We rent robots to factories for jobs of a few weeks to a year, and each unit is moved, re-installed and knocked about many times.
We need a floor-standing six-axis industrial robot arm for machine tending and handling.

1. Carry 16 kg at the tool, with its centre of gravity up to 100 mm beyond the tool face and 50 mm off its axis, plus 10 kg of the hirer's equipment near the elbow.
2. Reach 1.9 m from the first axis to the wrist centre, and return to a point from the same side within 0.1 mm.
3. Ranges, from the floor up: ±180°, −60° to +155°, −110° to +170°, ±2,700°, ±120°, ±2,700°. Speeds: 155, 155, 170, 360, 350 and 550°/s.
4. Take tools to ISO 9409-1-63-4-M6.
5. Fold for transport within 1,400 × 1,000 mm and 1,650 mm high. All that travels together weighs at most 650 kg.
6. Stand on bare concrete, on M24 anchors, and be levelled without shims.
7. Work in coolant mist and grinding dust, to IP65.
8. Run from our separate cabinet: three-phase 400 V, six drive channels, with leads ending in rectangular connectors of sizes 24 B (power) and 10 B (signal). Bring air (8 mm hose, 6 bar) and signals to the hirer's equipment.
9. If control fails at full speed and load, the first three axes must be stopped mechanically just past their ranges.
10. Hold its pose when power fails, and let one axis be freed alone.
11. Let a fitter change any motor without taking the arm apart, and reset every zero with hand gauges.
12. We take 400 a year. The maker is a foundry and machine shop that also cuts sheet and gears. It cannot generate spiral bevel teeth and has no furnace for aluminium.

# The design

**What the load asks of the joints**

The shoulder axis stands 325 mm out and 620 mm up. The lower arm is 640 mm long, and the wrist centre lies 920 mm along a forearm offset by 222 mm. Reach is 325 + 640 + √(920² + 222²) = 1,911 mm. Two equal links would raise the folded elbow by about 96 mm.

I estimate 47 kg for the lower arm, 58 kg for elbow and forearm, and 14 kg for the wrist. Stretched out level, axis 2 carries 9.81 × (16 × 1.84 + 14 × 1.59 + 58 × 0.70 + 47 × 0.30 + 10 × 0.89) ≈ 1,130 N·m.

**Where the weight and the motors go**

| Question | Chosen | Rejected | Why it loses |
|---|---|---|---|
| Shoulder's weight | reducer alone | spring balancer | 1,130 N·m is within the 1,500 N·m joint rating |
| Moving links | aluminium | ductile iron | about 48 kg of castings would weigh 2.6 times as much and use up the 1,500 N·m |
| Wrist motors | behind the elbow | in the wrist | 9.6 kg moved 1.2 m forward adds about 110 N·m to axis 3, and leads would have to follow 15 turns |
| Axis 1 motor | beside the axis, through gears | in line | it would block the harness's way up the centre |
| Axis 1 stop | sliding block | fixed block | dog and block have width, so a full turn is lost |

**Six drives against their loads**

| Axis | Static need, N·m | Motor × ratio, N·m | Reducer, N·m | Motor speed, rpm |
|---|---|---|---|---|
| 1 | none | 9 × 141 = 1,270 | 1,176 | 3,646 of 4,000 |
| 2 | 1,130 | 13 × 145 = 1,885 | 1,568 | 3,746 of 4,000 |
| 3 | about 380 | 6.4 × 121 = 774 | 600 | 3,428 of 4,000 |
| 4 | 47 | 2.4 × 91 = 218 | 51 | 5,455 of 6,000 |
| 5 | 47 | 218 | 51 | 5,412 of 6,000 |
| 6 | 8 | 2.4 × 50 = 120 | 27 | 4,702 of 6,000 |

Motor torques are before losses. At peak the reducers set the limits, so the drives must cap the current. At its 3,500 N·m peak, axis 2 has 2,370 N·m left for about 131 kg·m², and reaches full speed in 0.15 s, rotors left out.

Axes 1 to 3 use cycloidal reducers whose own bearings carry the joint. Reducer 1 sees a static tilting moment of about 1.8 kN·m, which its supplier must confirm together with the dynamic load. Fifteen M10 screws hold the arm to reducer 2. At 50 kN each (class 12.9, still to be named in the model) and a friction of 0.15 on an 87 mm radius they pass 9.8 kN·m against a 3.5 kN·m peak, without counting six M8. Steel plates under the heads spare the aluminium.

The forearm tapers from 80 to 70 mm around a 56 mm bore. Static bending peaks near its root at about 6 MPa, so stiffness matters more than strength.

**Three shafts through one forearm**

Motors 4 and 5 turn two hollow shafts through 44:80 spur pairs, and motor 6 turns the innermost one. Strain-wave reducers of 50:1 sit at the far end, so gear play is divided by 50. On axis 4, 0.2 mm at a 60 mm radius becomes 0.017 mm at the load's centre.

Straight mitre gears turn the corners, because the maker can't generate spiral teeth. Shims set their mesh. Needle bearings between the shafts and one ball bearing in the forearm's root keep them from whirling. I estimate the first critical speed at 7,400 rpm, against 4,702 rpm for the fastest shaft, still to be tested.

**Stopping a full turn**

A dog on the column pushes a slider 28° either way in a curved guide on the base. Axis 1 meets this stop one degree past ±180°, and its steel-backed rubber gives by up to 8° more. Lugs and rubber pads stop axes 2 and 3.

| Axis | Energy of the links | Rubber at half its thickness, estimated |
|---|---|---|
| 1 | ½ × 234 × 2.7² ≈ 850 J | 900 J |
| 2 | ½ × 131 × 2.7² ≈ 480 J | 580 J |
| 3 | ½ × 41 × 2.97² ≈ 180 J | 230 J |

The rotors' spin is left to the motor brakes, and the cabinet must have cut the motors' torque. Over the angle of a half squeeze, in radians, a falling load adds about 1,130 × sin 61° × 0.105 ≈ 100 J on axis 2 and 380 × 0.16 ≈ 61 J on axis 3, which uses up the margin of both and leaves axis 3 short, at 241 J against 230 J. All three stops need stiffer pads, such as coolant-proof polyurethane of 95 Shore A, sized for links, falling load and rotors without the brakes' help; larger ones have no room at the elbow. That makes the blow harder, so lugs, dog, guide, their screws and the reducers' bearings must be worked out again.

**Materials and processes at 400 a year**

| Pieces | Material | Process and what it asks |
|---|---|---|
| Base, turntable, column, stop dog | ductile iron | sand cast, milled; 1.5° draft, 3 mm stock on most machined faces |
| Lower arm, elbow, forearm, wrist castings | aluminium A356 | sand cast, sent out for T6, then machined |
| Mounting plate | S235, 25 mm | laser cut, tapped and reamed |
| Stop guide, hub plates, clamp ring | C45 | laser cut; the guide is also milled |
| Covers, motor plate | aluminium 6061-T6 | laser cut and drilled; bored where they locate |
| Spur gears | 16MnCr5 | hobbed, hardened, ground |
| Mitre gears | 16MnCr5 | turned, teeth cut on a dividing head, hardened, ground |
| Drive shafts | hardened shaft steel | sawn from ground stock |
| Stop pads | NBR, 90 Shore A, to give way to a stiffer material | sawn or laser cut, drilled |

Motors, reducers, bearings, seals, glands and the junction box are bought.

**Leads, air and brakes**

Eight lines, the air hose among them, lie in a slack loop in the base, then rise through a 58 mm tube and a sealing gland. Over a metre between the base's clamp and that gland takes axis 1's twist. A 48 mm conduit takes three of them to a junction box at the elbow, which has the hirer's air coupling and signal socket. No lead enters the wrist. Each motor has a brake, and each brake has its own fuse and return, so one can be released alone.

**Building and servicing it**

Slider, guide, turntable and reducer 1 go on the base first, then centre gear, column, shoulder drive, lower arm and elbow. The wrist is built on a bench with its long shafts and slides into the forearm. Wheels, motor plate and wrist motors close it from behind. The harness comes up through the column's gland before motor 1 is fitted; junction box, conduit clamps and connector panel follow last.

Every motor draws its pinion, input gear or coupling out through its own pilot bore. Gauge pins of 8 and 4 mm find the zeros of axes 1 to 5, and a gauge on the tool flange finds axis 6.

Motors 2 and 3 take their joint's brake with them, and the arm would drop. So it is first hung from a hoist by a 1 t round sling, which is to come with the robot and goes round the forearm 0.6 m beyond axis 3. For motor 2, axis 3 turns the forearm level, to the side on which the lower arm leans; for motor 3, axis 2 brings the forearm as near level as it can. The sling then carries at most 1,130 / (0.64 + 0.6) ≈ 910 N for axis 2 and 380 / 0.6 ≈ 630 N for axis 3.

**Check against the brief**

1. Load: met for joint torque on axes 1, 2, 3 and 6; the tilting moments on the reducers' bearings are to be confirmed. Axes 4 and 5 use 47 of 51 N·m, so a longer tool must be lighter. That 8% margin rests on an estimated hand weight, so it and a working cycle's mean torque must be worked out before release.
2. Reach: met, 1,911 mm. Repeatability: to be tested. Approached from both sides, axis 1's gear play alone could show 0.11 mm at full reach.
3. Speeds: met by ratio. Ranges: met for each axis by itself. Not every combination of angles is free, as the controller must keep the wrist off the base.
4. Tool face: met, four M6 on a 63 mm circle.
5. Folded size: met, about 1,250 × 900 × 1,460 mm. Mass: met, about 395 kg plus a 153 kg plate, 548 kg in all by the sum of the pieces. That leaves 102 kg for leads and lubricant, and the first unit is to be weighed. Lifting points and the folded centre of gravity have yet to be worked out.
6. Floor: M24 holes and M16 jack-screw threads are provided; the jack screws and their foot pads aren't in the model yet. Anchor pull is to be checked for each floor.
7. IP65: to be tested.
8. Cabinet, air and signals: met in size (24 B, 10 B, six motors, 8 mm hose); the pole layout is to be agreed with the buyer. The harness's twisting life is to be tested.
9. Stops: not met yet, and to be tested once their pads are stiffer. At half squeeze axis 1 has only about 50 J to spare and, with the load falling into them, axis 2 has nothing and axis 3 is 11 J short. After a full-speed crash the stop is inspected and its rubber replaced.
10. Single brake release: wired, but the buyer has yet to confirm a switch for each axis in the cabinet; the arm must hang in its sling before brake 2 or 3 opens. Holding: to be tested; each brake is ordered for its motor's rated torque, which on axis 2 is 13 N·m against a need of 1,130 / 145 = 7.8 N·m.
11. Motor change and zeros: met in the arm itself, but sling and gauges still have to be added to the model, and the joint must be relieved first, as its brake comes off with the motor. For axes 2 and 3 the forearm hangs in its sling, and for the wrist the tool is taken off.
12. Volume: the processes suit 400 a year, except that the hours for 2,400 mitre gears on a dividing head must first be added up. Edges where milling runs out into cast skin need hand fettling before paint.

**Weak stops**

The model that follows still has the NBR stop pads. They hold up its release, since they could let the arm strike someone.

design.py (build123d, millimetres) builds the pieces and their assembly, and ends with product, the parts list, where each made piece names the folder of its shop programs. Its other words: bodies: what moves as one, the first standing still; joins: how the copies of a body hold; joints: a tree, each at 0 in the pose drawn; stops: copies that meet at the end of a range; couples: gears, screws, belts and cables; followers: pushed along until they touch; cables: drawn only; order: each copy with the way it comes from, and how far; show: about six seconds of the product at work; stands: false if it is held, hung or bolted down; mounted: what a wall, door or bench holds; pushed: stays until it is moved on; yearly: how many are made in a year; spec: the ratings, loads, sizes and flows of such a product; drives: what moves each axis; tools: tool points with their payload. Part 1 of 5:

FILE: design.py
"""Six-axis industrial robot, 16 kg at 1.9 m, folded for transport on its mounting plate."""
import functools
import math
from typing import NamedTuple

from build123d import *


# All screws take threadlocker, which seals those in through holes; bare flat joints round grease take flange sealant
DRAFT = 1.5  # degrees, on all castings
# The aluminium castings are solution treated and aged to T6 before they are machined
STOCK = 3  # on cast faces that are machined
LEAD_IN = 0.5
KEY_PLAY, KEY_GRIP = 0.03, 0.015  # in the hub and in the shaft
SLIP = 0.03  # a dowel's hole in the piece that comes off
PIN_FLOAT = 1  # a dowel that only sets an angle stands in a slot, with so much room towards and away from the first dowel or the pilot
ARRIS, CAST_ARRIS = 0.5, 1  # chamfers on cut edges that a hand meets
SHIM = 1  # the pack behind each mitre gear, chosen at assembly to set its mesh
PITCH = {3: 0.5, 4: 0.7, 5: 0.8, 6: 1, 8: 1.25, 10: 1.5, 12: 1.75, 16: 2, 20: 2.5}
CLEAR = {3: 3.4, 4: 4.5, 5: 5.5, 6: 6.6, 8: 9, 10: 11, 12: 13.5, 20: 22}
HEAD = {3: 5.5, 4: 7, 5: 8.5, 6: 10, 8: 13, 10: 16, 12: 18}
CORD, GLAND_WIDTH, GLAND_DEPTH = 2, 2.8, 1.6  # O-rings round the pilots
WAY = {"+X": (1, 0, 0), "-X": (-1, 0, 0), "+Y": (0, 1, 0), "-Y": (0, -1, 0), "+Z": (0, 0, 1), "-Z": (0, 0, -1)}
UP = (Align.CENTER, Align.CENTER, Align.MIN)
DOWN = (Align.CENTER, Align.CENTER, Align.MAX)
MIDDLE = ((0, 0),)


def at(side, level, u=0, v=0, turn=0):
    """A place on the face at that level which looks to that side; u and v are its other two coordinates."""
    point = [u, v]
    point.insert("XYZ".index(side[1]), level)
    return Location(Plane(point, x_dir=WAY["+Y" if side[1] == "X" else "+X"], z_dir=WAY[side])) * Rot(0, 0, turn)


def polar(r, angle, centre=(0, 0)):
    return centre[0] + r * math.cos(math.radians(angle)), centre[1] + r * math.sin(math.radians(angle))


def swung(spot, angle, centre=(0, 0)):
    return polar(spot[1], angle + 90, polar(spot[0], angle, centre))


def ring(pcd, count, start=0, centre=(0, 0)):
    return tuple(polar(pcd / 2, start + 360 * k / count, centre) for k in range(count))


def three_groups(pcd, count, step, start):
    return tuple(polar(pcd / 2, start + 120 * g + step * (k - (count - 1) / 2)) for g in range(3) for k in range(count))


def corners(width, height, centre=(0, 0)):
    return tuple((centre[0] + a * width / 2, centre[1] + b * height / 2) for a, b in ((-1, -1), (1, -1), (1, 1), (-1, 1)))


def shifted(spots, by):
    return tuple((u + by[0], v + by[1]) for u, v in spots)


class Cut(NamedTuple):
    """A machined feature, from the face at level into the metal.
    drill, tap, ream: holes. sink: a counterbore. face: an open flat. recess: a flat with a wall. seat: a recess that fits, with a lead-in.
    spigot: d is left standing. back: a flat behind a bore, or a groove in it. slot: d wide, from the first spot to the second.
    arc: a slot that runs the short way about the origin. rebate: a slot that is open at its ends and on one side. rim: a chamfer round the outside of d."""
    kind: str
    side: str
    level: float
    d: float
    depth: float
    spots: tuple = MIDDLE
    through: bool = False


class Turned(NamedTuple):
    """Steps (diameter, z of its end) from z = start, the diameters that fit, and the funnel at the bore's far end."""
    outside: tuple
    inside: tuple = ()
    fits: tuple = ()
    start: float = 0
    funnel: float = LEAD_IN


class Teeth(NamedTuple):
    module: float
    count: int
    width: float


class Key(NamedTuple):
    """A DIN 6885 key, sunk so deep in its shaft."""
    shaft: float
    width: float
    height: float
    length: float
    sunk: float


class Motor(NamedTuple):
    square: float
    length: float
    pilot: float
    pcd: float
    screw: int
    flange: float
    collar: float
    shaft_length: float
    key: Key
    sockets: float


class Reducer(NamedTuple):
    """Depths run from the output face. flange: diameter, from, to. pin: the output's dowel. back: the case's rear wall.
    bearing: two of that number carry and locate the input shaft. lip: the case's shoulder behind the rear one."""
    output: float
    body: float
    nose: float
    flange: tuple
    length: float
    case_screw: int
    case_spots: tuple
    output_screws: tuple
    input_d: float
    input_from: float
    hollow: float = 0
    pin: tuple = ()
    back: float = 4
    bearing: str = ""
    lip: float = 0


class Stop(NamedTuple):
    """Two rubber pads (long, high, thick), each bonded to a plate that is screwed to a milled seat. They begin at reach
    from the axis at centre, and their faces stand offset beyond the rays: the first looks clockwise, the second anticlockwise."""
    pad: tuple
    screws: tuple
    centre: tuple
    reach: float
    offset: float
    rays: tuple


# Skeleton
SHOULDER = (325, 620)  # axis 2, out from axis 1 and above the foot
ARM_LENGTH = 640
ELBOW_OFFSET = 222
FOREARM_LENGTH = 920
FLANGE_HEIGHT = 152
POSE_2, POSE_3, POSE_5 = -51, 170, -119  # degrees forward of the link before
RANGE_1, RANGE_2, RANGE_3 = (-180, 180), (-60, 155), (-110, 170)
PLATE = (870, 900, 25)

FOOT = Pos(0, 0, PLATE[2])
ARM = FOOT * Pos(SHOULDER[0], 0, SHOULDER[1]) * Rot(0, POSE_2, 0)
FORE = ARM * Pos(0, 0, ARM_LENGTH) * Rot(0, POSE_3 - 90, 0) * Pos(0, 0, ELBOW_OFFSET)
WRIST = FORE * Pos(FOREARM_LENGTH, 0, 0)
HAND = WRIST * Rot(0, POSE_5 + 90, 0)
ARM_END = (0, ARM_LENGTH)  # axis 3 on the lower arm
ELBOW = (0, -ELBOW_OFFSET)  # axis 3 on the elbow housing

# Motors, reducers and keys
KEY_24, KEY_16, KEY_10 = Key(24, 8, 7, 40, 4), Key(16, 5, 5, 22, 3), Key(10, 3, 3, 6, 1.8)
KEY_32, KEY_20, KEY_12 = (Key(d, 4, 4, 10, 2) for d in (32, 20, 12))
LONG_KEY = KEY_10._replace(length=20)
COLLAR_LENGTH, PILOT_LENGTH = 6, 4
MOTOR_1 = Motor(130, 190, 110, 145, 8, 12, 30, 56, KEY_24, 134)
MOTOR_2, MOTOR_3 = MOTOR_1._replace(length=205, sockets=149), MOTOR_1._replace(length=175, sockets=119)
WRIST_MOTOR = Motor(80, 150, 70, 90, 5, 8, 20, 35, KEY_16, 37)
SOCKET_D, SOCKET_RISE, SOCKET_PITCH, SOCKET_REACH, SOCKET_THREAD, PLUG_LENGTH = 23, 23, 30, 34, 10, 52
GROUP_ANGLE = 105
REDUCER_1 = Reducer(160, 199, 7, (250, 23, 45), 75, 10, ring(226, 14), ((12, three_groups(130, 3, 26, 0)),), 116, 55, 70)
REDUCER_2 = Reducer(204, 228, 14, (280, 45, 70), 100, 12, ring(256, 22, 90),
                    ((10, three_groups(174, 5, 13, GROUP_ANGLE)), (8, three_groups(136, 2, 20, GROUP_ANGLE))), 42, 70, pin=(polar(87, GROUP_ANGLE + 60),))
REDUCER_3 = Reducer(125, 150, 14, (183, 32, 52), 72, 8, ring(167, 16), ((10, three_groups(100, 4, 21, 90)),), 42, 42, pin=(polar(50, -90),))
REDUCER_4 = Reducer(84, 86, 6, (110, 6, 36), 42, 5, ring(98, 8, 22.5), ((5, ring(70, 8)),), 54, 14, 26, bearing="6809", lip=2)
REDUCER_5 = Reducer(86, 96, 10, (118, 10, 20), 38, 4, ring(108, 12, 15), ((5, three_groups(72, 3, 27, 30)),), 40, 18, back=6, bearing="6802")
REDUCER_6 = Reducer(74, 84, 10, (102, 10, 19), 25, 4, ring(93, 16, 11.25), ((5, tuple(polar(31.5, a) for a in (22, 68, 112, 158, 202, 248, 292, 338))),),
                    36, 9, back=6, bearing="6802")

# Mounting plate and base
ANCHORS = corners(740, 760)
JACK_HOLES = corners(750, 845) + corners(830, 760)
PLATE_HOLES = ((0, -400), (0, 400))
FOOT_BOLTS = corners(438, 438)
FOOT_PINS = (polar(300, -124), polar(300, 124))
FOOT_R, LEDGE_R, LEDGE_Z, CONE_Z, RIM_Z, RELIEF = 340, 289, 210, 180, 22, 4
BASE_WALL, DECK, LEDGE = 10, 14, 26
RIB_ANGLES, RIB, RIB_UNDER, RIB_RING_R = range(-135, 136, 45), 12, 136, 90  # under the deck
HARNESS_CLAMP_X, LOOP_R, LOOP_Z = -190, 175, 50  # the harness lies in a slack loop between its clamp and the cable tube
POCKET_R, POCKET_Z = 264, 28
POCKETS = ((45, 11, 22), (-45, 11, 22), (130, 21, 24), (-130, 21, 24))  # direction, half angles at the back and at the mouth
FEET = ((45, 11), (-45, 11), (126, 15), (-126, 15))  # direction, half angle
FOOT_GASKET = 6  # squeezed to the relief under the rim
DECK_BOSS_D, DECK_UNDER, REDUCER_1_Z = 200, 183, 205
STOP_R, LEDGE_PITCH = 262, 360 / 27
DOG_ANGLE = -8 * LEDGE_PITCH
GUIDE_ANGLE = DOG_ANGLE + 180
LEDGE_HOLES = tuple(polar(STOP_R, DOG_ANGLE + k * LEDGE_PITCH) for k in range(-9, 10))  # for the user's range limiters, which the stop dog meets
# The dog pushes a slider to either end of its curved guide, and so stops axis 1 one degree past a half turn each way.
# Squeezed by half, the slider's pad and the dog's buffer take 900 J together, at 45 kN
SLIDER_TRAVEL, SLIDER_PLAY = 28, 0.5  # degrees each way; mm
SLIDER_BAR, SLIDER_R, SLIDER_WAIST, SLIDER_FOOT = (70, 90, 80), 277, (255.5, 302), 10  # the waist runs in the guide's window, the foot under its lips
SLIDER_PAD, SLIDER_LEAN = 60, 12  # each end of the slider is parallel to the seat of the pad opposite, so the blow goes straight through
SLIDER_PAD_MITRE = SLIDER_TRAVEL - 1 - SLIDER_LEAN
GUIDE_R, GUIDE_WINDOW, GUIDE_SPAN, GUIDE_THICKNESS, GUIDE_SEAT = (203, 325), (255, 305), 46, 25, LEDGE_Z - 2
GUIDE_GROOVES = ((250, 41), (306, 37))  # under the lips: radius, half angle
GUIDE_SCREWS, GUIDE_PINS = (tuple(polar(r, side * a) for r, a in spots for side in (-1, 1)) for spots in (((228, 6), (228, 18), (228, 31), (272, 43)), ((226, 42),)))
BOX_WIDTH, BOX_TOP, BOX_FRONT = 330, 205, -180
PANEL_LEAN = 68
PANEL_AT = Pos(-360, 0, 105) * Rot(0, -PANEL_LEAN, 0)
PANEL, WINDOW, GASKET = (170, 270, 4), (120, 220), 3
SILL_Z, SILL_R = 17, 4  # where the machined seat of the gasket ends
SQUEEZED = 0.85  # what is left of flat rubber under its cover
PANEL_SCREWS = corners(146, 246) + corners(146, 82) + ((0, -123), (0, 123))
POWER_INLET, SIGNAL_INLET = 130, 83  # between the screws of heavy-duty connectors, sizes 24 B and 10 B
INLETS = (((0, -72), POWER_INLET), ((0, 72), SIGNAL_INLET))
INLET_SCREWS = tuple(s for spot, length in INLETS for s in corners(length, 32, spot))
BOARD, BOARD_SCREWS, BOARD_PLUGS, STANDOFF = (76, 90, 1.6), corners(66, 80), ((0, 37), (0, -37)), 12
EARTH_STUD, BASE_EARTH, COLUMN_EARTH = (-52, 0), (-63, 0), (62, 130)  # each on a bare face
RATING_AT = Rot(0, 0, -8) * Pos(313, 0, 118) * Rot(0, 73, 0)
RATING_PLATE, RATING_SCREWS = (72, 56, 1), corners(62, 46)
ZERO_AT = Rot(0, 0, -15) * Pos(295, 0, 189) * Rot(0, 85, 0)
ZERO_PLATE, ZERO_SCREWS = (32, 54, 2), ((0, -19), (0, 19))
TUBE_SCREWS = ring(82, 4, 45)
CABLE_TUBE = Turned(((96, 6), (65, 203)), ((58, 203),), (65,))
# An M63 gland in a gasketed plate shuts the tube's top. Its cap squeezes a rubber insert round each lead, which seals and grips it
HARNESS_GLAND, GLAND_PLATE_SCREWS, GLAND_GASKET = 63, ring(94, 4, 45), 2
GLAND_PLATE = Turned(((108, 8), (80, 14)), ((HARNESS_GLAND, 14),))
GLAND_INSERT, INSERT_HOLES = (54, 25), 0.88  # the free size of the insert's holes, as a part of their leads'
CABLE_GLANDS = {63: (70, 12, 36, 48), 25: (30, 7, 25, 17), 20: (24, 6, 23, 13), 16: (20, 6, 21, 9)}  # EN 62444, by thread: flats, thread's length, height, bore
CABLE_GLAND_PITCH = 1.5
DRAIN_AT = Pos(-340, BOX_WIDTH / 2, RELIEF) * Rot(DRAFT - 90, 0, 0) * Pos(0, -10, 0)  # it lets condensate out of the base
# Diameter and place in the insert: power trunk, signal trunk, air hose, the two leads of motor 1 and of motor 2, earth
LANES = ((17, (-10, -8)), (13, (-10, 10)), (8, (1, 17)), (11, (6, -15)), (8, (3, 0)), (11, (15, 5)), (8, (16, -7)), (5, (10, 15)))

# Turntable and column
TABLE_R, LOBE, LOBE_R = 214, (180, 22), 192
TABLE_UNDER, LOBE_UNDER, TABLE_TOP, FLANGE_TOP = 250, 316, 352, 364
SPOT_FACE = 2  # under the heads of the flange's screws
FLANGE_SEAT = FLANGE_TOP - SPOT_FACE
OIL_1_X, OIL_1_Y, OIL_BOSS, OIL_SEAT = (-144, -122), 96, 20, FLANGE_TOP + 2  # filler and vent of axis 1, on one milled boss
OIL_1 = tuple((x, OIL_1_Y) for x in OIL_1_X)
TABLE_FOOT_R, TABLE_RIM, TABLE_RELIEF, TABLE_FLOOR = 200, 26, 252, 262
TABLE_TIE_HOLES = ring(300, 2, 90)  # they hold the casting on the mill and are then plugged
# The oil of axis 1 drains at the rear, from the cavity's floor, through a plug on a milled flat
OIL_DRAIN_X, OIL_DRAIN, OIL_DRAIN_FLAT = 1 - TABLE_FOOT_R, ((0, TABLE_FLOOR + 5),), (20, 28)
INDEX_RING, SKIRT_RING, RING_SCREWS = (392, 350, 10), (396, 350, 20), ring(374, 6, 15)
TABLE_SCREWS = (*(polar(TABLE_R - 15, a) for a in (-97, -70, 126, 153, 180, 215)), *(polar(LOBE_R - 15, a, LOBE) for a in (-70, -42, -14, 14, 42, 70)), (146, -169), (70, 199), (150, 199))
TABLE_PINS = (polar(TABLE_R - 15, 166), polar(LOBE_R - 15, 56, LOBE))
PLINTH_R, PLINTH_TOP, COLUMN_WALL = 155, 432, 10
PLINTH_SLOPE = ((318, PLINTH_TOP), (337, 378), (337, PLINTH_TOP))
SHELF, SHELF_TOP = ((-178, -58), (-110, -122), (110, -122), (110, -58)), 440
WEB_Y, WEB_REAR, WEB_TOP, WEB = -84, -140, 538, 16
HOUSING_D, HOUSING_Y, MOTOR_2_Y = 304, -60, 60
STOP_LUG = ((112, 2, 72, 196), (152, 8, 56, 112), (180, 14, 40, 60))  # out from axis 2, up, wide, high
MOTOR_1_Z, LIP_SEAL_Z = 382, 368
CENTRE_TEETH, PINION_TEETH = Teeth(2, 96, 20), Teeth(2, 25, 22)
MOTOR_1_ANGLE = 97.5
MOTOR_1_AT = polar(CENTRE_TEETH.module * (CENTRE_TEETH.count + PINION_TEETH.count) / 2, MOTOR_1_ANGLE)
CENTRE_GEAR_Z, CENTRE_SCREWS = 322, ring(102, 6)
CENTRE_GEAR = Turned(((196, 20), (86, 30), (80, 40)), ((116, 3), (70, 40)), (80, 116))
PINION_1 = Turned(((54, 22), (40, 55)), ((24, 55),), (24,))
DOG_HALF, DOG_SEAT, DOG_TOP = 13, 376, 414
DOG = ((134, 372), (226, 372), (238, 340), (246, 242), (306, 242), (304, 334), (294, 392), (268, DOG_TOP), (134, DOG_TOP))
DOG_BACK, DOG_FLARE, DOG_PAD_R = -92, 296, 212  # behind, it widens to its foot
DOG_PLAN = ((133, DOG_HALF), (133, -2), (160, DOG_BACK), (222, DOG_BACK), (307, -20), (307, DOG_HALF))
# The inner screws go into the column, the outer ones through it into the turntable's rim
DOG_SCREWS, DOG_LONG_SCREWS, DOG_PINS, DOG_PIN = ((156, -24), (163, -56)), ((200, 0), (191, -58)), ((161, -2), (178, -79)), (16, 45)
DOG_SPOTS, DOG_LONG_SPOTS, DOG_PIN_SPOTS = (tuple(swung(spot, DOG_ANGLE) for spot in spots) for spots in (DOG_SCREWS, DOG_LONG_SCREWS, DOG_PINS))
STOP_BLOCK, BUFFER, BUFFER_SCREWS = (50, 48, 8), 20, ((-16, 0), (16, 0))
LOWER_BUFFER, UPPER_BUFFER = (278, 266), (161, 390)
BRACKET_AT, BRACKET_Z, CLAMP_Y = (88, 496), 532, -236  # conduit bracket on the column's web
START_AT, START_Y = (WEB_Y + WEB / 2, 500), -26  # conduit plate on the web's rear end

# Lower arm; z runs from axis 2 to axis 3
ARM_BACK, ARM_SEAT, ARM_PARTING, ARM_FLOOR, ARM_RIM = -88, -100, -117, -125, -220
ARM_OUTSIDE = (135, 100, ((101, 160), (89, 270), (85, 430), (91, 560)))  # hub radius, end radius, half widths
ARM_CHANNEL = (116, 80, ((71, 160), (50, 270), (46, 430), (54, 550)))
ARM_HEIGHTS = (((-162, -150), (-166, 10), (-190, 100), (ARM_RIM, 200)), ((ARM_RIM, 592), (-180, 640), (-158, 750)))
SADDLES_Z, SADDLE_PAD = (272, 378), -140
BRIDGE_Z, BRIDGE_SPAN, BRIDGE_THICKNESS = 572, 156, 6
CLAMP_RING = (122, 78, 6)  # it spreads the load of the screws of axis 3
HUB_PLATE, HUB_PLATE_R, HUB_PLATE_SPAN = (42, 6), 78, 27  # one spreads the load of each screw group of axis 2: wide and thick, radius, half angle
HUB_PLATE_ANGLES = tuple(GROUP_ANGLE + 120 * k for k in range(3))
GAUGE_SEAT_X, GAUGE_SEAT, GAUGE_REST = 84, ((-148, 281), (-148, 304)), ((-168, 349), (-168, 361))

# End stops of axes 2 and 3, just past their ranges. Squeezed by half, a shoulder pad takes 580 J and an elbow pad 230 J
PAD_PLATE, STOP_GAP = 5, 2
SHOULDER_LUG = 11  # half the angle of the lug on the lower arm that meets the column's pads
ABUTMENTS = (((98, 530), (166, 530)), ((290, 380), (272, 448)))  # the feet of those pads' seats
ELBOW_STOP, ELBOW_STOP_ANGLE, ELBOW_STOP_R, WEDGE = (60, 30), 30, 137.5, 20  # the steel wedge that the lower arm's pads meet: bar, place, half angle
ELBOW_STOP_SCREWS, ELBOW_STOP_PINS = ((-16, 0), (17, -19), (17, 19)), ((0, -12), (0, 12))
STOP_2 = Stop((70, 44, 40), ((-22, 0), (22, 0)), SHOULDER, 156, 0, (90 + SHOULDER_LUG - (RANGE_2[0] - 1), 90 - SHOULDER_LUG - (RANGE_2[1] + 0.5)))
STOP_3 = Stop((44, 30, 40), ((-14, -6), (14, 6)), ARM_END, 106, 20,
              tuple((ELBOW_STOP_ANGLE + 90 - end - side * (WEDGE + 1)) % 360 for end, side in zip(RANGE_3, (-1, 1))))
ELBOW_STOP_Y = ARM_BACK + STOP_GAP + STOP_3.pad[1] + 1
# Hollows in the arm's inner edges let it pass the turntable and the end bracket while a pad gives way: deepest point, radius, depth, draft
ARM_RELIEFS = (((69, 258), 420, 34, 36), ((-48, 340), 60, 25, 5))

# A gauge pin through two reamed holes finds axes 1, 2 and 4 at 0 degrees, axis 3 at -70 and axis 5 at -90;
# a gauge on the tool flange's pilot and pin hole finds axis 6 in the head's notch
ZERO_2, ZERO_3, ZERO_NOTCH = (-8, 172), polar(128, 110), (polar(51.5, -67.5), polar(56, -67.5))
ZERO_1, ZERO_4, ZERO_5 = (110, 199), (0, -61), (-9, -59)

# Conduit
CONDUIT = 48  # without its corrugations
SADDLE, SADDLE_AXIS, SADDLE_SCREWS, STRAP = (80, 28, 58), 35, ((-32, 0), (32, 0)), 3  # the strap squeezes the conduit by 1
SHEET, BRACKET_SCREWS = 4, ((0, -14), (0, 14))
FITTING_THREAD, FITTING_LENGTH = 50, 46

# Elbow housing and forearm; x runs along axis 4
CASE_R, CASE_AT, CASE_FLAT, CASE_REAR, CASE_FLOOR = 120, (40, -10), -82, -195, -108
CROWN_R, CROWN_ANGLE = 45, 42
BODY_R, HEAD_X, ROOT_X, PAD_Z = 73, (186, 246), 262, 75
ELBOW_D, ELBOW_RIM, MOTOR_3_Y, COLLAR_R = 208, -72, 32, 60
# The haunch flows from the body into the barrel of axis 3: z, then from and to in x and in y
HAUNCH = ((-14, -62, 180, -70, 70), (-62, -52, 160, -54, 46), (-120, -66, 134, -50, 29), (-228, -92, 90, -52, 28))
KEEL = ((0, -40), (60, -290), (140, -196), (212, -126), (284, -92), (284, -66), (244, -66), (244, -40))
KEEL_WIDTH = 32
PAD_X, PAD = 180, (124, 88)  # for the user's load
PAD_HOLES = corners(90, 56, (PAD_X, 0))
END_SCREWS, END_FITTING, END_ANGLE = ((196, 10), (226, 10), (226, 23)), (271, -142, -49), 235  # the conduit leaves outward, and the lower arm swings under it
OIL_3_X, OIL_3 = -96, tuple((-10, z - ELBOW_OFFSET) for z in (-24, 24))
# The junction box, whose y points down. Its screws stand in wells in the corner posts, outside the lid's seal
JUNCTION_AT, JUNCTION, JUNCTION_LID, JUNCTION_WALL, JUNCTION_POST = (100, -26), (220, 120, 66), 14, 5, (17, 28)
JUNCTION_SCREWS, LID_SCREWS, LID_SUNK = corners(204, 82), corners(204, 106), 6
TERMINALS, TERMINAL_PITCH, TERMINAL, RAIL, RAIL_Z = 30, 5, (28, 28), (176, 15, 1), 14
RAILS, RAIL_SCREWS = ((0, -21), (0, 21)), ((-82, 0), (82, 0))
# Its glands, as thread and place: the three trunks and the leads of motors 4 and 5 below, those of motors 3 and 6 behind
TRUNK_PORTS = tuple((size, at("+Y", JUNCTION[1] / 2, *spot)) for size, spot in ((25, (4, 30)), (20, (40, 26)), (16, (62, 51))))
MOTOR_PORTS = {**{n: tuple(at("+Y", JUNCTION[1] / 2, x, z) for x in (-58, -30)) for n, z in ((4, 51), (5, 21))},
               **{n: tuple(at("-X", -JUNCTION[0] / 2, y, z) for z in (21, 51)) for n, y in ((3, 18), (6, -18))}}
JUNCTION_PORTS = (*TRUNK_PORTS, *((16, place) for places in MOTOR_PORTS.values() for place in places))
USER_AIR, USER_SOCKET = at("+X", JUNCTION[0] / 2, 16, 51), at("+X", JUNCTION[0] / 2, -16, 51)
MOTOR_PLATE = 20
PLATE_SCREWS = (*(polar(CASE_R - 9, a, CASE_AT) for a in (-62, -25, 45, 85)), (-39, 78), (-69, 20), (-74, -45), (-36, -112))
PLATE_PINS, OIL_4 = tuple(polar(CASE_R - 9, a, CASE_AT) for a in (65, -40)), ((-28, 60), (-32, -76))
WHEEL_TEETH, WRIST_TEETH = Teeth(1.5, 80, 12), Teeth(1.5, 44, 12)
MOTOR_ANGLES = {4: 4.5, 5: -63}
MOTOR_SPOTS = {**{n: polar(WRIST_TEETH.module * (WHEEL_TEETH.count + WRIST_TEETH.count) / 2, a) for n, a in MOTOR_ANGLES.items()}, 6: (0, 0)}
WHEEL_X = {4: CASE_FLOOR - 36, 5: CASE_FLOOR - 52}
# Each wheel runs in two ball bearings, pressed on its hub and free in their seats, and the two carriers shut the stack in.
# Three lip seals keep the oil from the bores, in which the keyed shafts slide so that they can grow
WHEELS = {4: Turned(((123, 12), (54, 28), (50, 35), (48, 56), (45, 63), (40, 74)), ((42, 7), (36.98, 13), (32.03, 74)), (50, 45, 40, 42, 36.98, 32.03), funnel=2.5),
          5: Turned(((40, -9), (45, -2), (48, 0), (123, 12), (33, 16), (30, 23), (28, 30)), ((34, 7), (20.03, 30)), (40, 45, 30, 28, 20.03), -20, 2.5)}
PINION_LENGTH = {n: x + WRIST_TEETH.width - (CASE_REAR - MOTOR_PLATE + COLLAR_LENGTH) for n, x in WHEEL_X.items()}
PINIONS = {n: Turned(((69, 12), (28, length)), ((16, length),), (16,)) for n, length in PINION_LENGTH.items()}
CARRIER = Turned(((116, 8), (71.96, 66)), ((65, 8), (60, 28), (58, 35), (51.98, 44), (44, 48), (37.5, 66)), (65, 58, 51.98, 71.96), funnel=15)
REAR_CARRIER = Turned(((70, 25), (98, 33), (69.96, 41)), ((58, 7.2), (51.98, 16), (44, 41)), (58, 51.98, 69.96))
CARRIER_X, REAR_CARRIER_X, CARRIER_SCREWS, REAR_CARRIER_SCREWS = CASE_FLOOR - 8, WHEEL_X[5] - 2, ring(100, 6, 30), ring(86, 4)
SPIGOT_D, SPIGOT_LENGTH, ROOT_SCREWS, SCREW_SEAT_R = 70, 6, ring(92, 6), 42
ROOT_PIN, ROOT_WASHER, ACCESS_D = (polar(46, 90),), (16, 1.6), 16.5  # the forearm's screws are reached through holes under the carrier's flange
ROOT_R, ROOT_END, TUBE_R, TUBE_BORE, RIB_END, NOSE_FLANGE = 55, 286, (40, 35), 56, 366, 16

# Wrist, from the wrist centre
BARREL_R, BARREL_Y, NECK_R, NECK_X, WRIST_FLANGE_R, WRIST_FLANGE = 68, (-68, 38), 33, -118, 67, 12
REDUCER_4_X, REDUCER_5_Y, REDUCER_6_Z = -131, -72, 135
NOSE_X = FOREARM_LENGTH + REDUCER_4_X - REDUCER_4.flange[2]
ADAPTER, ADAPTER_SCREWS = Turned(((134, 16), (54.96, 62)), ((84, 3), (46, 62)), (54.96, 84)), ring(122, 8, 22.5)
NECK_BEARING_X, CHEEK_BEARING_Y = -46, 39
# A hardened, ground ring on the trunnion carries the cheek's seal and bearing. Each of the two has a shoulder in the cheek;
# the bearing is bonded there behind a snap ring
TRUNNION_RING, TRUNNION_Y, CHEEK_SEAL_Y, TRUNNION_BEARING_Y = (35, 40), (40, 57), 44, (48.5, 55.5)
SNAP_GROOVE, SNAP_RING = (53.3, 1.6), (2.3, 1.5)  # SB 52: the groove's diameter and width, the ring's section
LARGE_MITRE, SMALL_MITRE, CHEEK_TEETH = Teeth(1.5, 32, 8), Teeth(1.5, 20, 5), Teeth(1.5, 30, 10)  # straight teeth
MITRE_BACK, LARGE_MITRE_FRONT, MITRE_WHEEL_BACK = 19, 20, 33
MITRE_PINION_END, MITRE_SOCKET, SOCKET_RELIEF = 96, 72, (25, 4)
CHEEK_STEP = CHEEK_TEETH.module * CHEEK_TEETH.count
CHEEK_Y, CHEEK_FLOOR, CHEEK_GEAR_Y, CHEEK_POCKET = (41, 69), 57, 68, 54
CHEEK_SCREWS = ((-26, -26), (26, -26), (-39, 22), (39, 22), (-41, 70), (41, 70), (-27, 108), (27, 108))
GEAR_COVER, COVER_GASKET = 5, 1
BONDED_STUB = 0.05  # off the inputs of reducers 5 and 6: their mitre gears are keyed and bonded, as a press would dent the inputs' bearings
BONDED_SEAT = 26.04  # bearing 6000 in retaining compound: warm aluminium would let a press fit go
GEAR_SHAFT = Turned(((48, 10), (14, 13), (10, 57)), (), (10,))
IDLER = Turned(((48, 10),), ((25.98, 9), (22, 10)), (25.98,))  # an N6 seat for a 6000 with C3 clearance
IDLER_PIN = Turned(((9.96, 9), (14, 11), (10.04, 20)), (), (9.96, 10.04))
SPACER = Turned(((14, CHEEK_BEARING_Y - MITRE_BACK - SHIM),), ((10.1, CHEEK_BEARING_Y - MITRE_BACK - SHIM),))
HEAD_R, HEAD_UNDER, GAUGE_PAD_Z = 52, 70, 93
# Each of the wrist's three grease chambers has a plug to fill it and one to vent it
BARREL_PLUG_R, BARREL_PLUG, HEAD_PLUG_X, HEAD_PLUGS, COVER_PLUGS = 59, ((0, 12),), -49, ((0, 81), (0, 102)), ((0, -18), (0, 108))
BARREL_RING = (126, 87, 1.5)
COVER_Y, COVER, COVER_R = -70, 15, 91
COVER_SCREWS, COVER_PINS = tuple(polar(81, a) for a in (64, 90, 116)), tuple(polar(81, a) for a in (77, 103))
TOOL_FACE = 22
TOOL_FLANGE = Turned(((112, 15), (80, TOOL_FACE)), ((74, 5), (20, 16), (40, TOOL_FACE)), (74, 80, 40))  # ISO 9409-1-63-4-M6
FLANGE_GROOVE = (109, 8, 2)  # diameter, from, width
TOOL_SCREWS, TOOL_PIN = ring(63, 4, 45), (polar(31.5, 0),)
# Drive shafts: diameter, bore, from and to along axis 4
SHAFTS = {4: (32, 26.2, WHEEL_X[4] + 17, NOSE_X + 14), 5: (20, 14.2, WHEEL_X[5] + 9, FOREARM_LENGTH - MITRE_SOCKET), 6: (10, 0, CASE_REAR + 17, FOREARM_LENGTH - 11)}
SHAFT_TAPER = {4: 3, 5: 3, 6: 1}  # length of the lead-in at each end
CLIP_GROOVE = (9.6, FOREARM_LENGTH - LARGE_MITRE_FRONT - 13.1, 1.1)  # DIN 471, behind the bearings of shaft 6: diameter, from, width
# Sealed needle bearings in a hollow shaft keep the one inside it from whirling. Each cup is pressed into the ground N6 seat of a sleeve,
# and the sleeve onto two lengths of the tube. Its bore: socket, seat, shoulder, socket
NEEDLES = {4: (20, 26, 16), 5: (10, 14, 14)}
# A 6808 steadies all three shafts between their ends. It is bonded on sleeve 4 against a collar once the tubes have swelled the sleeve,
# and slides in a seat in the forearm's root, into which a cored cone leads it
STEADY_JOURNAL, STEADY_SEAT, STEADY_CONE = 39.96, 52, (ROOT_X + 2, ROOT_X + 16)
SLEEVES = {4: Turned(((38, 59), (STEADY_JOURNAL, 66), (43, 84)), ((31.96, 32), (25.98, 49), (23, 52), (31.96, 84)), (31.96, 25.98, STEADY_JOURNAL)),
           5: Turned(((24, 68),), ((19.97, 25), (13.985, 40), (12, 43), (19.97, 68)), (19.97, 13.985))}
SLEEVE_X = {4: (200,), 5: (510, 260)}  # from the front; shaft 4 slides on from behind, so its bearing stops short of the sleeves of shaft 5
TUBES = {4: ("Shaft 4", "Shaft 4 tail"), 5: ("Shaft 5", "Shaft 5 middle", "Shaft 5 tail"), 6: ("Shaft 6",)}
DOG_POINT, DOG_POINT_X = 3.5, NOSE_X - 13  # a screw's point stands in a hole of shaft 4, and ties it to the reducer's input shaft
MITRE_KEY = 15.5
SHAFT_KEYS = {4: ((KEY_32, WHEEL_X[4] + 45), (KEY_32, NOSE_X + 4)), 5: ((KEY_20, WHEEL_X[5] + 21), (KEY_20, FOREARM_LENGTH - MITRE_PINION_END + 10)),
              6: ((LONG_KEY, CASE_REAR + 30), (KEY_10, FOREARM_LENGTH - MITRE_KEY))}


def disc(d, spots=MIDDLE):
    with BuildSketch() as sketch:
        with Locations(*spots):
            Circle(d / 2)
    return sketch.sketch


def outline(points, radius=0):
    with BuildSketch() as sketch:
        Polygon(*points, align=None)
        if radius:
            fillet(sketch.vertices(), radius)
    return sketch.sketch


def oval(d, start, end):
    middle = (Vector(start) + Vector(end)) / 2
    with BuildSketch() as sketch:
        SlotCenterPoint(middle, end, d)
    return sketch.sketch


def kidney(d, start, end):
    """A slot on the short arc about the origin."""
    with BuildSketch() as sketch:
        SlotArc(Edge.make_three_point_arc(start, (Vector(start) + Vector(end)).normalized() * Vector(start).length, end), d)
    return sketch.sketch


def rounded_slab(y, plan, half, draft, radius):
    """Drawn to both sides of the plane y, with its edges rounded."""
    with BuildPart(mode=Mode.PRIVATE) as slab:
        extrude(at("-Y", y) * plan, half, both=True, taper=draft)
        fillet([e for e in slab.edges() if abs(e.center().Y - y) > half - 0.1], radius)
    return slab.part


def egg(r0, centre, r1):
    """A circle about the origin and one about centre, joined by their tangents."""
    along, spread = math.degrees(math.atan2(centre[1], centre[0])), math.degrees(math.acos((r0 - r1) / math.hypot(*centre)))
    with BuildSketch() as sketch:
        with BuildLine():
            rear = ThreePointArc(*(polar(r0, along + a) for a in (spread, 180, -spread)))
            front = ThreePointArc(*(polar(r1, along + a, centre) for a in (-spread, 0, spread)))
            Line(rear @ 1, front @ 0)
            Line(front @ 1, rear @ 0)
        make_face()
    return sketch.sketch


def tap_drill_depth(cut):
    return cut.depth + 3 * PITCH[cut.d]


def ream_drill(d):
    return round(d - (0.2 if d < 13 else 0.5), 1)


def machined(cuts):
    """The metal that the cuts take away, one list of solids for each."""
    for cut in cuts:
        if cut.kind in ("slot", "rebate", "arc"):
            ends = ((at(cut.side, 0).inverse() * at(cut.side, 0, *spot)).position for spot in cut.spots)
            with BuildPart(mode=Mode.PRIVATE) as tool:
                extrude((kidney if cut.kind == "arc" else oval)(cut.d, *ends), cut.depth, dir=WAY["-Z"])
            yield [at(cut.side, cut.level) * tool.part.solid()]
            continue
        with BuildPart(mode=Mode.PRIVATE) as tool:
            Cylinder(cut.d / 2 + {"spigot": 8, "rim": 1}.get(cut.kind, 0), cut.depth + (cut.kind == "rim"), align=DOWN)
            if cut.kind == "rim":
                Cone(cut.d / 2 + 2, cut.d / 2 - cut.depth, cut.depth + 2, align=DOWN, mode=Mode.SUBTRACT)
            if cut.kind == "spigot":
                Cylinder(cut.d / 2, cut.depth, align=DOWN, mode=Mode.SUBTRACT)
            if cut.kind == "seat":
                Cone(cut.d / 2 - LEAD_IN, cut.d / 2 + LEAD_IN, 2 * LEAD_IN, align=DOWN)
            if cut.kind == "tap" and not cut.through:
                Cylinder((cut.d - PITCH[cut.d]) / 2, tap_drill_depth(cut), align=DOWN)
            if cut.kind == "ream" and not cut.through:
                Cylinder(ream_drill(cut.d) / 2, cut.depth + 1, align=DOWN)
        yield [at(cut.side, cut.level, *spot) * tool.part.solid() for spot in cut.spots]


def finished(blank, cuts):
    with BuildPart() as piece:
        add(blank)
        for solids in machined(cuts):
            add(solids, mode=Mode.SUBTRACT)
    return piece.part


def tapped(blank, taps):
    """Blind tapped holes in slanted faces: place, thread, depth."""
    with BuildPart() as piece:
        add(blank)
        add([place * hole for place, d, depth in taps for hole in next(machined([Cut("tap", "+Z", 0, d, depth)]))], mode=Mode.SUBTRACT)
    return piece.part


def inward(side, level, depth):
    return level - depth * sum(WAY[side])


def sealed_seat(side, level, pilot, depth, spots=MIDDLE, through=False):
    """An O-ring's gland, and the pilot's seat below it."""
    return [Cut("recess", side, level, pilot + 2 * GLAND_WIDTH, GLAND_DEPTH, spots), Cut("seat", side, inward(side, level, GLAND_DEPTH), pilot, depth - GLAND_DEPTH, spots, through)]


def motor_seat(motor, side, level, depth, spots, turn=0):
    screws = tuple(s for spot in spots for s in ring(motor.pcd, 4, 45 + turn, spot))
    return [*sealed_seat(side, level, motor.pilot, depth, spots, True), Cut("tap", side, level, motor.screw, 2 * motor.screw, screws)]


def counterbored(side, level, screw, depth, spots, sunk):
    return [Cut("drill", side, level, CLEAR[screw], depth, spots, True), Cut("sink", side, level, HEAD[screw] + 1, sunk, spots)]


def pin_slot(side, level, pin, depth, pins):
    """For the second of two dowels, or the one beside a pilot. It points at the first, so it sets the angle and leaves their distance free."""
    first, second = pins
    along = math.degrees(math.atan2(second[1] - first[1], second[0] - first[0]))
    return Cut("slot", side, level, pin + SLIP, depth, tuple(polar(way * PIN_FLOAT, along, second) for way in (-1, 1)))


def grease_port(side, level, sunk, wall, spots):
    return [Cut("sink", side, inward(side, level, -sunk), 12, sunk, spots), Cut("tap", side, level, 6, 7, spots), Cut("drill", side, level, 4, wall, spots, True)]


# ---------------------------------------------------------------- castings

def sector(inner, outer, at_inner, at_outer):
    with BuildSketch() as plan:
        with BuildLine():
            back, front = (ThreePointArc(polar(r, -half), (r, 0), polar(r, half)) for r, half in ((inner, at_inner), (outer, at_outer)))
            Line(back @ 0, front @ 0)
            Line(back @ 1, front @ 1)
        make_face()
        fillet(plan.vertices(), 8)
    return plan.sketch


def bolt_pockets(grow):
    """The four pockets in the cone; their backs lean out to meet the ledge."""
    levels = (RELIEF if grow else POCKET_Z, POCKET_R - 1.5 * grow), (CONE_Z + 2 * grow, LEDGE_R + 3 - grow)
    with BuildPart() as pockets:
        for way, back, mouth in POCKETS:
            loft([at("+Z", z, turn=way) * sector(r, FOOT_R + 40, back + grow / 4, mouth + grow / 4) for z, r in levels])
    return pockets.part


def connector_box(wall):
    with BuildPart() as box:
        extrude(at("+Z", RELIEF) * outline(corners(260, BOX_WIDTH - 2 * wall, (BOX_FRONT - 130, 0))), BOX_TOP - RELIEF - wall, taper=DRAFT)
        split(bisect_by=Plane(PANEL_AT).offset(-1.4 * wall if wall else STOCK), keep=Keep.BOTTOM)
        fillet([e for e in box.edges() if e.center().Z > RELIEF + 1 and e.center().X < -200], 8)
    return box.part


@functools.cache
def base_skin():
    with BuildPart() as skin:
        revolve(Plane.XZ * outline(((0, RELIEF), (FOOT_R, RELIEF), (FOOT_R - 1, RIM_Z), (LEDGE_R + 1, CONE_Z), (LEDGE_R, LEDGE_Z), (0, LEDGE_Z))), Axis.Z)
        fillet(skin.edges().sort_by(Axis.Z)[-1], 4)
        add(bolt_pockets(0), mode=Mode.SUBTRACT)
        add(connector_box(0))
        extrude(at("+Z", LEDGE_Z) * disc(REDUCER_1.output + 24), 1, taper=30)
        for place, (height, width, _), run in ((RATING_AT, RATING_PLATE, 0), (ZERO_AT, ZERO_PLATE, 30)):
            loft([place * outline(corners(height + 2 + run, width + 2, (run / 2, 0)), 3), place * Pos(0, 0, -9) * outline(corners(height + 44, width + 14, (19, 0)), 5)])
    return skin.part


@functools.cache
def base_room():
    with BuildPart() as room:
        revolve(Plane.XZ * outline(((0, RELIEF), (FOOT_R - 16, RELIEF), (FOOT_R - 16, 38), (LEDGE_R - BASE_WALL, CONE_Z), (LEDGE_R - 16, LEDGE_Z - LEDGE), (STOP_R - 10, LEDGE_Z - LEDGE),
                                    (STOP_R - 26, LEDGE_Z - DECK), (DECK_BOSS_D / 2 + 30, LEDGE_Z - DECK), (DECK_BOSS_D / 2 - 16, DECK_UNDER - STOCK), (0, DECK_UNDER - STOCK))), Axis.Z)
        add(bolt_pockets(BASE_WALL), mode=Mode.SUBTRACT)
        add(connector_box(BASE_WALL))
        extrude(at("+Z", CONE_Z - 10) * disc(58), 50)
        extrude(PANEL_AT * Pos(0, 0, -20) * outline(corners(*WINDOW), 12), 22 + STOCK)
        # Ribs from a ring round the reducer's seat to the wall, and the boss for the harness clamp
        deck, depth = at("-Z", LEDGE_Z - DECK + 1), LEDGE_Z - DECK + 1 - RIB_UNDER
        for angle in RIB_ANGLES:
            extrude(deck * Rot(0, 0, angle) * outline(corners(220, RIB, (RIB_RING_R + 110, 0))), depth - 2, taper=DRAFT, mode=Mode.SUBTRACT)
        extrude(deck * outline(corners(SADDLE[1] + 2, SADDLE[0] + 4, (HARNESS_CLAMP_X, 0)), 4), depth, taper=DRAFT, mode=Mode.SUBTRACT)
        extrude(at("+Z", CONE_Z - 4, turn=GUIDE_ANGLE) * disc(26, GUIDE_SCREWS + GUIDE_PINS), 22, taper=-8, mode=Mode.SUBTRACT)  # bosses for the stop guide
        for r, half, under in ((RIB_RING_R, RIB / 2, RIB_UNDER), (STOP_R, 14, LEDGE_Z - LEDGE - 1)):
            revolve(Plane.XZ * outline(((r - half, LEDGE_Z - 8), (r - half + 2, under), (r + half - 2, under), (r + half, LEDGE_Z - 8))), Axis.Z, mode=Mode.SUBTRACT)
    return room.part


@functools.cache
def base_casting():
    with BuildPart() as base:
        add(base_skin())
        add(base_room(), mode=Mode.SUBTRACT)
        for way, half in FEET:
            loft([at("+Z", z, turn=way) * sector(POCKET_R + 4 + inset, FOOT_R - 2 - inset, half - inset / 4, half - inset / 4) for z, inset in ((RELIEF, 0), (-STOCK, 1.5))])
    return base.part


def on_guide(spots):
    return tuple(swung(spot, GUIDE_ANGLE) for spot in spots)


BASE_HOLES = [Cut("drill", "-Z", 0, CLEAR[20], POCKET_Z, FOOT_BOLTS, True),
              Cut("ream", "-Z", 0, 12 + SLIP, POCKET_Z, FOOT_PINS[:1], True),
              Cut("drill", "+Z", REDUCER_1_Z, CLEAR[12], REDUCER_1_Z - DECK_UNDER + STOCK, REDUCER_1.output_screws[0][1], True),
              Cut("tap", "+Z", REDUCER_1_Z, 5, REDUCER_1_Z - DECK_UNDER, TUBE_SCREWS, True),
              Cut("tap", "-Z", DECK_UNDER, 5, 11, (BASE_EARTH,)),
              Cut("tap", "-Z", RIB_UNDER, 6, 16, tuple((HARNESS_CLAMP_X, y) for y, _ in SADDLE_SCREWS)),
              Cut("tap", "+Z", GUIDE_SEAT, 12, 20, on_guide(GUIDE_SCREWS)),
              Cut("ream", "+Z", GUIDE_SEAT, 12, 22, on_guide(GUIDE_PINS))]
BASE_CUTS = [Cut("face", "-Z", -STOCK, 280, STOCK, tuple(polar(300, way) for way, _ in FEET)),
             Cut("recess", "-Z", DECK_UNDER - STOCK, 156, STOCK),
             pin_slot("-Z", 0, 12, 21, FOOT_PINS),
             Cut("seat", "+Z", LEDGE_Z + 1, REDUCER_1.output, LEDGE_Z + 1 - REDUCER_1_Z),
             Cut("seat", "+Z", REDUCER_1_Z, 65.05, REDUCER_1_Z - DECK_UNDER + STOCK, through=True),
             Cut("arc", "+Z", LEDGE_Z, 104, LEDGE_Z - GUIDE_SEAT, on_guide(polar(250, side * GUIDE_SPAN) for side in (-1, 1)))]
BASE_TAPS = [*((at("+Z", LEDGE_Z, *s), 12, 13) for s in LEDGE_HOLES), *((PANEL_AT * Pos(*s), 5, 8) for s in PANEL_SCREWS),
             *((RATING_AT * Pos(*s), 3, 6) for s in RATING_SCREWS), *((ZERO_AT * Pos(*s), 4, 8) for s in ZERO_SCREWS)]


def make_base():
    with BuildPart() as base:
        add(tapped(finished(base_casting(), BASE_CUTS + BASE_HOLES), BASE_TAPS))
        extrude(DRAIN_AT * disc(10), -2 * BASE_WALL, mode=Mode.SUBTRACT)
        seat = [(PANEL_AT.position.X + (z - PANEL_AT.position.Z) / math.tan(math.radians(PANEL_LEAN)), z) for z in (SILL_Z, BOX_TOP + 10)]
        extrude(at("-Y", 0) * outline((*seat, *shifted(seat[::-1], (-20, 0))), SILL_R), BOX_WIDTH, both=True, mode=Mode.SUBTRACT)
    return base.part


def table_plan(inset=0):
    return egg(TABLE_R - inset, LOBE, LOBE_R - inset)


@functools.cache
def turntable_skin():
    with BuildPart() as skin:
        loft([at("+Z", LOBE_UNDER) * table_plan(1.5), at("+Z", TABLE_TOP + STOCK) * table_plan()])
        fillet(skin.edges().group_by(Axis.Z)[0], 4)
        loft([at("+Z", TABLE_UNDER - STOCK) * disc(2 * TABLE_FOOT_R), at("+Z", LOBE_UNDER + 6) * disc(2 * TABLE_R - 5)])
    return skin.part

@functools.cache
def turntable_casting():
    top, floor = TABLE_TOP + STOCK, TABLE_FLOOR
    with BuildPart() as table:
        add(turntable_skin())
        loft([at("+Z", LOBE_UNDER + 10) * table_plan(TABLE_RIM + 3), at("+Z", top) * table_plan(TABLE_RIM)], mode=Mode.SUBTRACT)
        # Gear cavity, with a raised ring for the reducer's screws
        revolve(Plane.XZ * outline(((0, TABLE_UNDER - STOCK), (95, TABLE_UNDER - STOCK), (96.5, floor + 18), (124, floor + 18), (134, floor), (168, floor), (178, floor + 14),
                                    (182, floor + 18), (184, top), (0, top))), Axis.Z, mode=Mode.SUBTRACT)
        revolve(Plane.XZ * outline(((126, TABLE_UNDER - STOCK), (174, TABLE_UNDER - STOCK), (172, TABLE_RELIEF), (128, TABLE_RELIEF))), Axis.Z, mode=Mode.SUBTRACT)
    return table.part


TURNTABLE_CUTS = [Cut("face", "+Z", TABLE_TOP + STOCK, 780, STOCK),
                  *(Cut("recess", "-Z", TABLE_UNDER - STOCK, d, STOCK) for d in (REDUCER_1.flange[0] + 10, 2 * TABLE_FOOT_R + 6)),
                  *sealed_seat("-Z", TABLE_UNDER, REDUCER_1.body, 31, through=True),
                  Cut("slot", "-Z", TABLE_UNDER, 24, OIL_DRAIN_FLAT[1], tuple((OIL_DRAIN_X - 12, way * OIL_DRAIN_FLAT[0] / 2) for way in (-1, 1)))]
TURNTABLE_HOLES = [Cut("tap", "+Z", TABLE_TOP, 8, 18, TABLE_SCREWS),
                   Cut("tap", "+Z", TABLE_TOP, 12, 24, DOG_LONG_SPOTS),
                   Cut("ream", "+Z", TABLE_TOP, 8, 12, TABLE_PINS),
                   Cut("ream", "+Z", TABLE_TOP, 8, TABLE_TOP - LOBE_UNDER, (ZERO_1,), True),
                   Cut("tap", "-Z", TABLE_UNDER, 10, 21, REDUCER_1.case_spots),
                   Cut("tap", "-Z", TABLE_UNDER, 6, 12, RING_SCREWS),
                   Cut("tap", "-Z", TABLE_RELIEF, 10, TABLE_FLOOR - TABLE_RELIEF, TABLE_TIE_HOLES, True),
                   Cut("drill", "-X", OIL_DRAIN_X, 8, 31, OIL_DRAIN, True),
                   Cut("tap", "-X", OIL_DRAIN_X, 10, 12, OIL_DRAIN)]


def make_turntable():
    return finished(turntable_casting(), TURNTABLE_CUTS + TURNTABLE_HOLES)


@functools.cache
def column_foot(hollow=True):
    """Flange, plinth, shelf and motor pad: all that draws straight up."""
    under = TABLE_TOP - STOCK
    with BuildSketch() as plinth:
        with Locations(LOBE):
            Circle(PLINTH_R)
        add(outline(((96, LOBE[1] - PLINTH_R), (LOBE[0], LOBE[1] - PLINTH_R), (LOBE[0], LOBE[1] + PLINTH_R), (96, LOBE[1] + PLINTH_R))))
        add(outline(corners(400, 400, (296, 0))), mode=Mode.INTERSECT)
        fillet(plinth.vertices().group_by(Axis.X)[0], 16)
    with BuildSketch() as plinth_inside:
        add(plinth.sketch)
        offset(amount=-COLUMN_WALL)
    with BuildPart() as plinth_room:  # it follows the sloping front, so the wall is even
        extrude(at("+Z", under) * plinth_inside.sketch, PLINTH_TOP - COLUMN_WALL - 2 - under, taper=DRAFT)
        extrude(at("-Y", 0) * outline(shifted(PLINTH_SLOPE, (-COLUMN_WALL, 0))), TABLE_R, both=True, mode=Mode.SUBTRACT)
    with BuildPart() as foot:
        loft([at("+Z", under) * table_plan(), at("+Z", FLANGE_TOP) * table_plan(0.5)])
        extrude(at("+Z", FLANGE_TOP) * plinth.sketch, PLINTH_TOP - FLANGE_TOP, taper=DRAFT)
        fillet(foot.edges().group_by(Axis.Z)[-1], 6)
        extrude(at("-Y", 0) * outline(PLINTH_SLOPE), TABLE_R, both=True, mode=Mode.SUBTRACT)
        extrude(at("+Z", FLANGE_TOP) * outline(SHELF, 12), SHELF_TOP - FLANGE_TOP, taper=DRAFT)
        fillet(foot.edges().group_by(Axis.Z)[-1], 4)
        extrude(at("+Z", FLANGE_TOP) * outline(corners(26, 32, (84, -132)), 4), 66, taper=DRAFT)  # calibration seat
        extrude(at("+Z", FLANGE_TOP) * oval(OIL_BOSS, *OIL_1), OIL_SEAT + STOCK - FLANGE_TOP, taper=DRAFT)
        pad = ((136, DOG_HALF), (136, -14), DOG_PLAN[2], *(polar(DOG_PAD_R, a) for a in (-25.5, -12, 3.5)))
        extrude(at("+Z", FLANGE_TOP, turn=DOG_ANGLE) * outline(pad, 4), DOG_SEAT + STOCK - FLANGE_TOP, taper=DRAFT)
        extrude(at("+Z", FLANGE_TOP, *COLUMN_EARTH, MOTOR_1_ANGLE) * oval(18, (0, 0), (0, 16)), MOTOR_1_Z + STOCK - FLANGE_TOP, taper=DRAFT)
        extrude(at("+Z", FLANGE_TOP) * outline(corners(112, 190, (0, -9)), 30), MOTOR_1_Z - FLANGE_TOP, taper=DRAFT)
        extrude(at("+Z", FLANGE_TOP, *MOTOR_1_AT, MOTOR_1_ANGLE) * outline(corners(134, 134), 14), MOTOR_1_Z + STOCK - FLANGE_TOP, taper=DRAFT)
        extrude(at("+Z", MOTOR_1_Z) * disc(GLAND_PLATE.outside[0][0]), STOCK, taper=DRAFT)
        if hollow:
            add(plinth_room.part, mode=Mode.SUBTRACT)
            extrude(at("+Z", under) * outline(corners(70, 42, (100, -90))), PLINTH_TOP - COLUMN_WALL - 2 - under, taper=DRAFT, mode=Mode.SUBTRACT)
            extrude(at("+Z", under) * outline(((-152, -68), (-106, -112), (86, -112), (86, -68)), 8), SHELF_TOP - COLUMN_WALL - under, taper=DRAFT, mode=Mode.SUBTRACT)
    return foot.part


def lug_top(stop):
    return ARM_BACK + STOP_GAP + stop.pad[1]


def before_seats(stop, r, proud=0):
    """A point at that reach, so far proud of each pad's seat."""
    return [swung((r, side * (stop.offset - stop.pad[2] - PAD_PLATE + proud)), ray, stop.centre) for ray, side in zip(stop.rays, (-1, 1))]


def pad_seats(stop):
    return [at("-Y", lug_top(stop) - stop.pad[1] / 2, *spot, ray) * at(side, 0) for spot, ray, side in zip(before_seats(stop, stop.reach + stop.pad[0] / 2), stop.rays, ("-Y", "+Y"))]


def seat_cuts(stop, side, level, width):
    ends = (before_seats(stop, r, width / 2) for r in (stop.reach, stop.reach + stop.pad[0] + 3))
    return [Cut("slot", side, level, width, stop.pad[1] + 1, spots) for spots in zip(*ends)]


def seat_taps(stop):
    return [(seat * Pos(*spot), 5, 13) for seat in pad_seats(stop) for spot in stop.screws]


@functools.cache
def shoulder_housing():
    """The barrel of axis 2 with its lugs, pedestal and ribs, drawn to both sides of y = 0."""
    x, z = SHOULDER
    with BuildPart() as housing:
        extrude(at("-Y", 0, x, z) * disc(HOUSING_D + 2), MOTOR_2_Y + STOCK, both=True, taper=DRAFT)
        chamfer(housing.edges().sort_by(Axis.Y)[-1], 38)
        fillet(housing.edges().filter_by(GeomType.CIRCLE).sort_by(Axis.Y)[-2], 30)
        add(rounded_slab(0, outline(((112, PLINTH_TOP - 8), (316, PLINTH_TOP - 8), (321, 461), (400, 492), (x, z), (194, 660), (112, 520)), 9), 54, DRAFT, 6))
        add(rounded_slab(-18, outline(((x - 54, z + 120), (x + 36, z + 120), (x + 5, z + 190), (x - 31, z + 190)), 8), 15, 4, 3))  # calibration lug
        loft([at("+X", x + out, 0, z + up) * outline(corners(wide, high), 0.4 * wide) for out, up, wide, high in STOP_LUG])
        for inner, outer, foot in zip(*(before_seats(STOP_2, r, STOCK) for r in (STOP_2.reach - 1, STOP_2.reach + STOP_2.pad[0] + 1)), ABUTMENTS):
            extrude(at("-Y", ARM_BACK + STOP_GAP) * outline((inner, outer, *foot), 1), 56, dir=WAY["+Y"])
        bore = REDUCER_2.body / 2
        revolve(Pos(x, 0, z) * outline(((0, -66), (bore - STOCK, -66), (bore - STOCK, -21), (bore + 2, -21), (bore + 2, 5), (134, 10), (134, 20), (bore + 2, 34), (0, 34))),
                Axis((x, 0, z), WAY["+Y"]), mode=Mode.SUBTRACT)
        extrude(at("-Y", ARM_SEAT + REDUCER_2.flange[2] - STOCK, x, z) * disc(REDUCER_2.flange[0] - 4), 40, mode=Mode.SUBTRACT)
        extrude(at("-Y", 70, x, z) * disc(MOTOR_2.pilot - 2 * STOCK), 40, mode=Mode.SUBTRACT)
        for side in (-1, 1):  # pockets that leave a middle web
            extrude(at("-Y", 8 * side) * outline(((126, PLINTH_TOP + 6), (272, PLINTH_TOP + 6), (276, 468), (248, 480), (192, 530), (162, 586), (126, 516)), 6), -60 * side, mode=Mode.SUBTRACT)
    return housing.part


@functools.cache
def column_casting():
    with BuildPart() as column:
        add(column_foot())
        add(shoulder_housing())
        web = ((WEB_REAR - 5, WEB_Y - 4), (124, WEB_Y - 4), (124, -40), (104, -40), (104, WEB_Y + WEB + 4), (WEB_REAR - 5, WEB_Y + WEB + 4))
        extrude(at("+Z", PLINTH_TOP - 1) * outline(web, 5), WEB_TOP - PLINTH_TOP + 1, taper=DRAFT)
        extrude(at("-X", WEB_REAR, *START_AT) * outline(corners(40, 84)), 10, mode=Mode.SUBTRACT)  # flat for the conduit plate
        extrude(at("+Z", TABLE_TOP - STOCK) * disc(74), 40, taper=2, mode=Mode.SUBTRACT)
        extrude(at("+Z", TABLE_TOP - STOCK, *MOTOR_1_AT) * disc(MOTOR_1.pilot - 4), 40, taper=2, mode=Mode.SUBTRACT)
    return column.part


REDUCER_2_Y = ARM_SEAT + REDUCER_2.flange[2]
OIL_2 = (polar(96, 90, SHOULDER), polar(96, -90, SHOULDER))
COLUMN_CUTS = [Cut("face", "-Z", TABLE_TOP - STOCK, 780, STOCK),
               Cut("seat", "-Z", TABLE_TOP, 100, 10),  # H7: the 6816 of the centre gear floats in it
               Cut("recess", "-Z", TABLE_TOP + 10, 92, 2),
               Cut("seat", "-Z", TABLE_TOP + 12, 85, LIP_SEAL_Z - TABLE_TOP - 2),
               Cut("seat", "-Z", TABLE_TOP, MOTOR_1.pilot, MOTOR_1_Z + STOCK - TABLE_TOP, (MOTOR_1_AT,), True),
               Cut("back", "-Z", MOTOR_1_Z, 182, STOCK + 1, (MOTOR_1_AT,)),
               Cut("back", "-Z", MOTOR_1_Z - GLAND_DEPTH, MOTOR_1.pilot + 2 * GLAND_WIDTH, STOCK + 1, (MOTOR_1_AT,)),
               Cut("back", "-Z", MOTOR_1_Z, GLAND_PLATE.outside[0][0] + 1, STOCK + 1),
               pin_slot("-Z", TABLE_TOP, 8, FLANGE_TOP - TABLE_TOP + 1, TABLE_PINS),
               Cut("drill", "-Z", TABLE_TOP, CLEAR[8], FLANGE_TOP - TABLE_TOP, TABLE_SCREWS, True),
               Cut("back", "-Z", FLANGE_SEAT, HEAD[8] + 1, SPOT_FACE + 1, TABLE_SCREWS),
               Cut("recess", "-Y", HOUSING_Y - STOCK, HOUSING_D + 4, STOCK, (SHOULDER,)),
               *(Cut("recess", "-Y", y, REDUCER_2.flange[0] + 2, floor - y, (SHOULDER,)) for y, floor in ((HOUSING_Y, REDUCER_2_Y - STOCK - 1), (REDUCER_2_Y - STOCK - 1, REDUCER_2_Y))),
               *sealed_seat("-Y", REDUCER_2_Y, REDUCER_2.body, 10, (SHOULDER,)),
               Cut("recess", "-Y", WEB_Y - 4, 96, 4, (BRACKET_AT,)),
               Cut("tap", "-Y", WEB_Y, 6, 12, shifted([s[::-1] for s in BRACKET_SCREWS], BRACKET_AT)),
               Cut("recess", "-Y", -148, 44, 3, ((84, 398),)),
               Cut("tap", "-Y", -145, 8, 12, ((84, 387), (84, 409))),
               Cut("rebate", "-Y", -208, 24, 84, ((-146, DOG_SEAT + 12), (-22, DOG_SEAT + 12))),
               *seat_cuts(STOP_2, "-Y", ARM_BACK + STOP_GAP, 14),
               Cut("rebate", "+Y", OIL_1_Y + OIL_BOSS / 2, 24, OIL_BOSS + 1, tuple((x + way * OIL_BOSS / 2, OIL_SEAT + 12) for x, way in zip(OIL_1_X, (-1, 1)))),
               Cut("face", "+Y", MOTOR_2_Y + STOCK, HOUSING_D, STOCK, (SHOULDER,)),
               *motor_seat(MOTOR_2, "+Y", MOTOR_2_Y, 26, (SHOULDER,))]
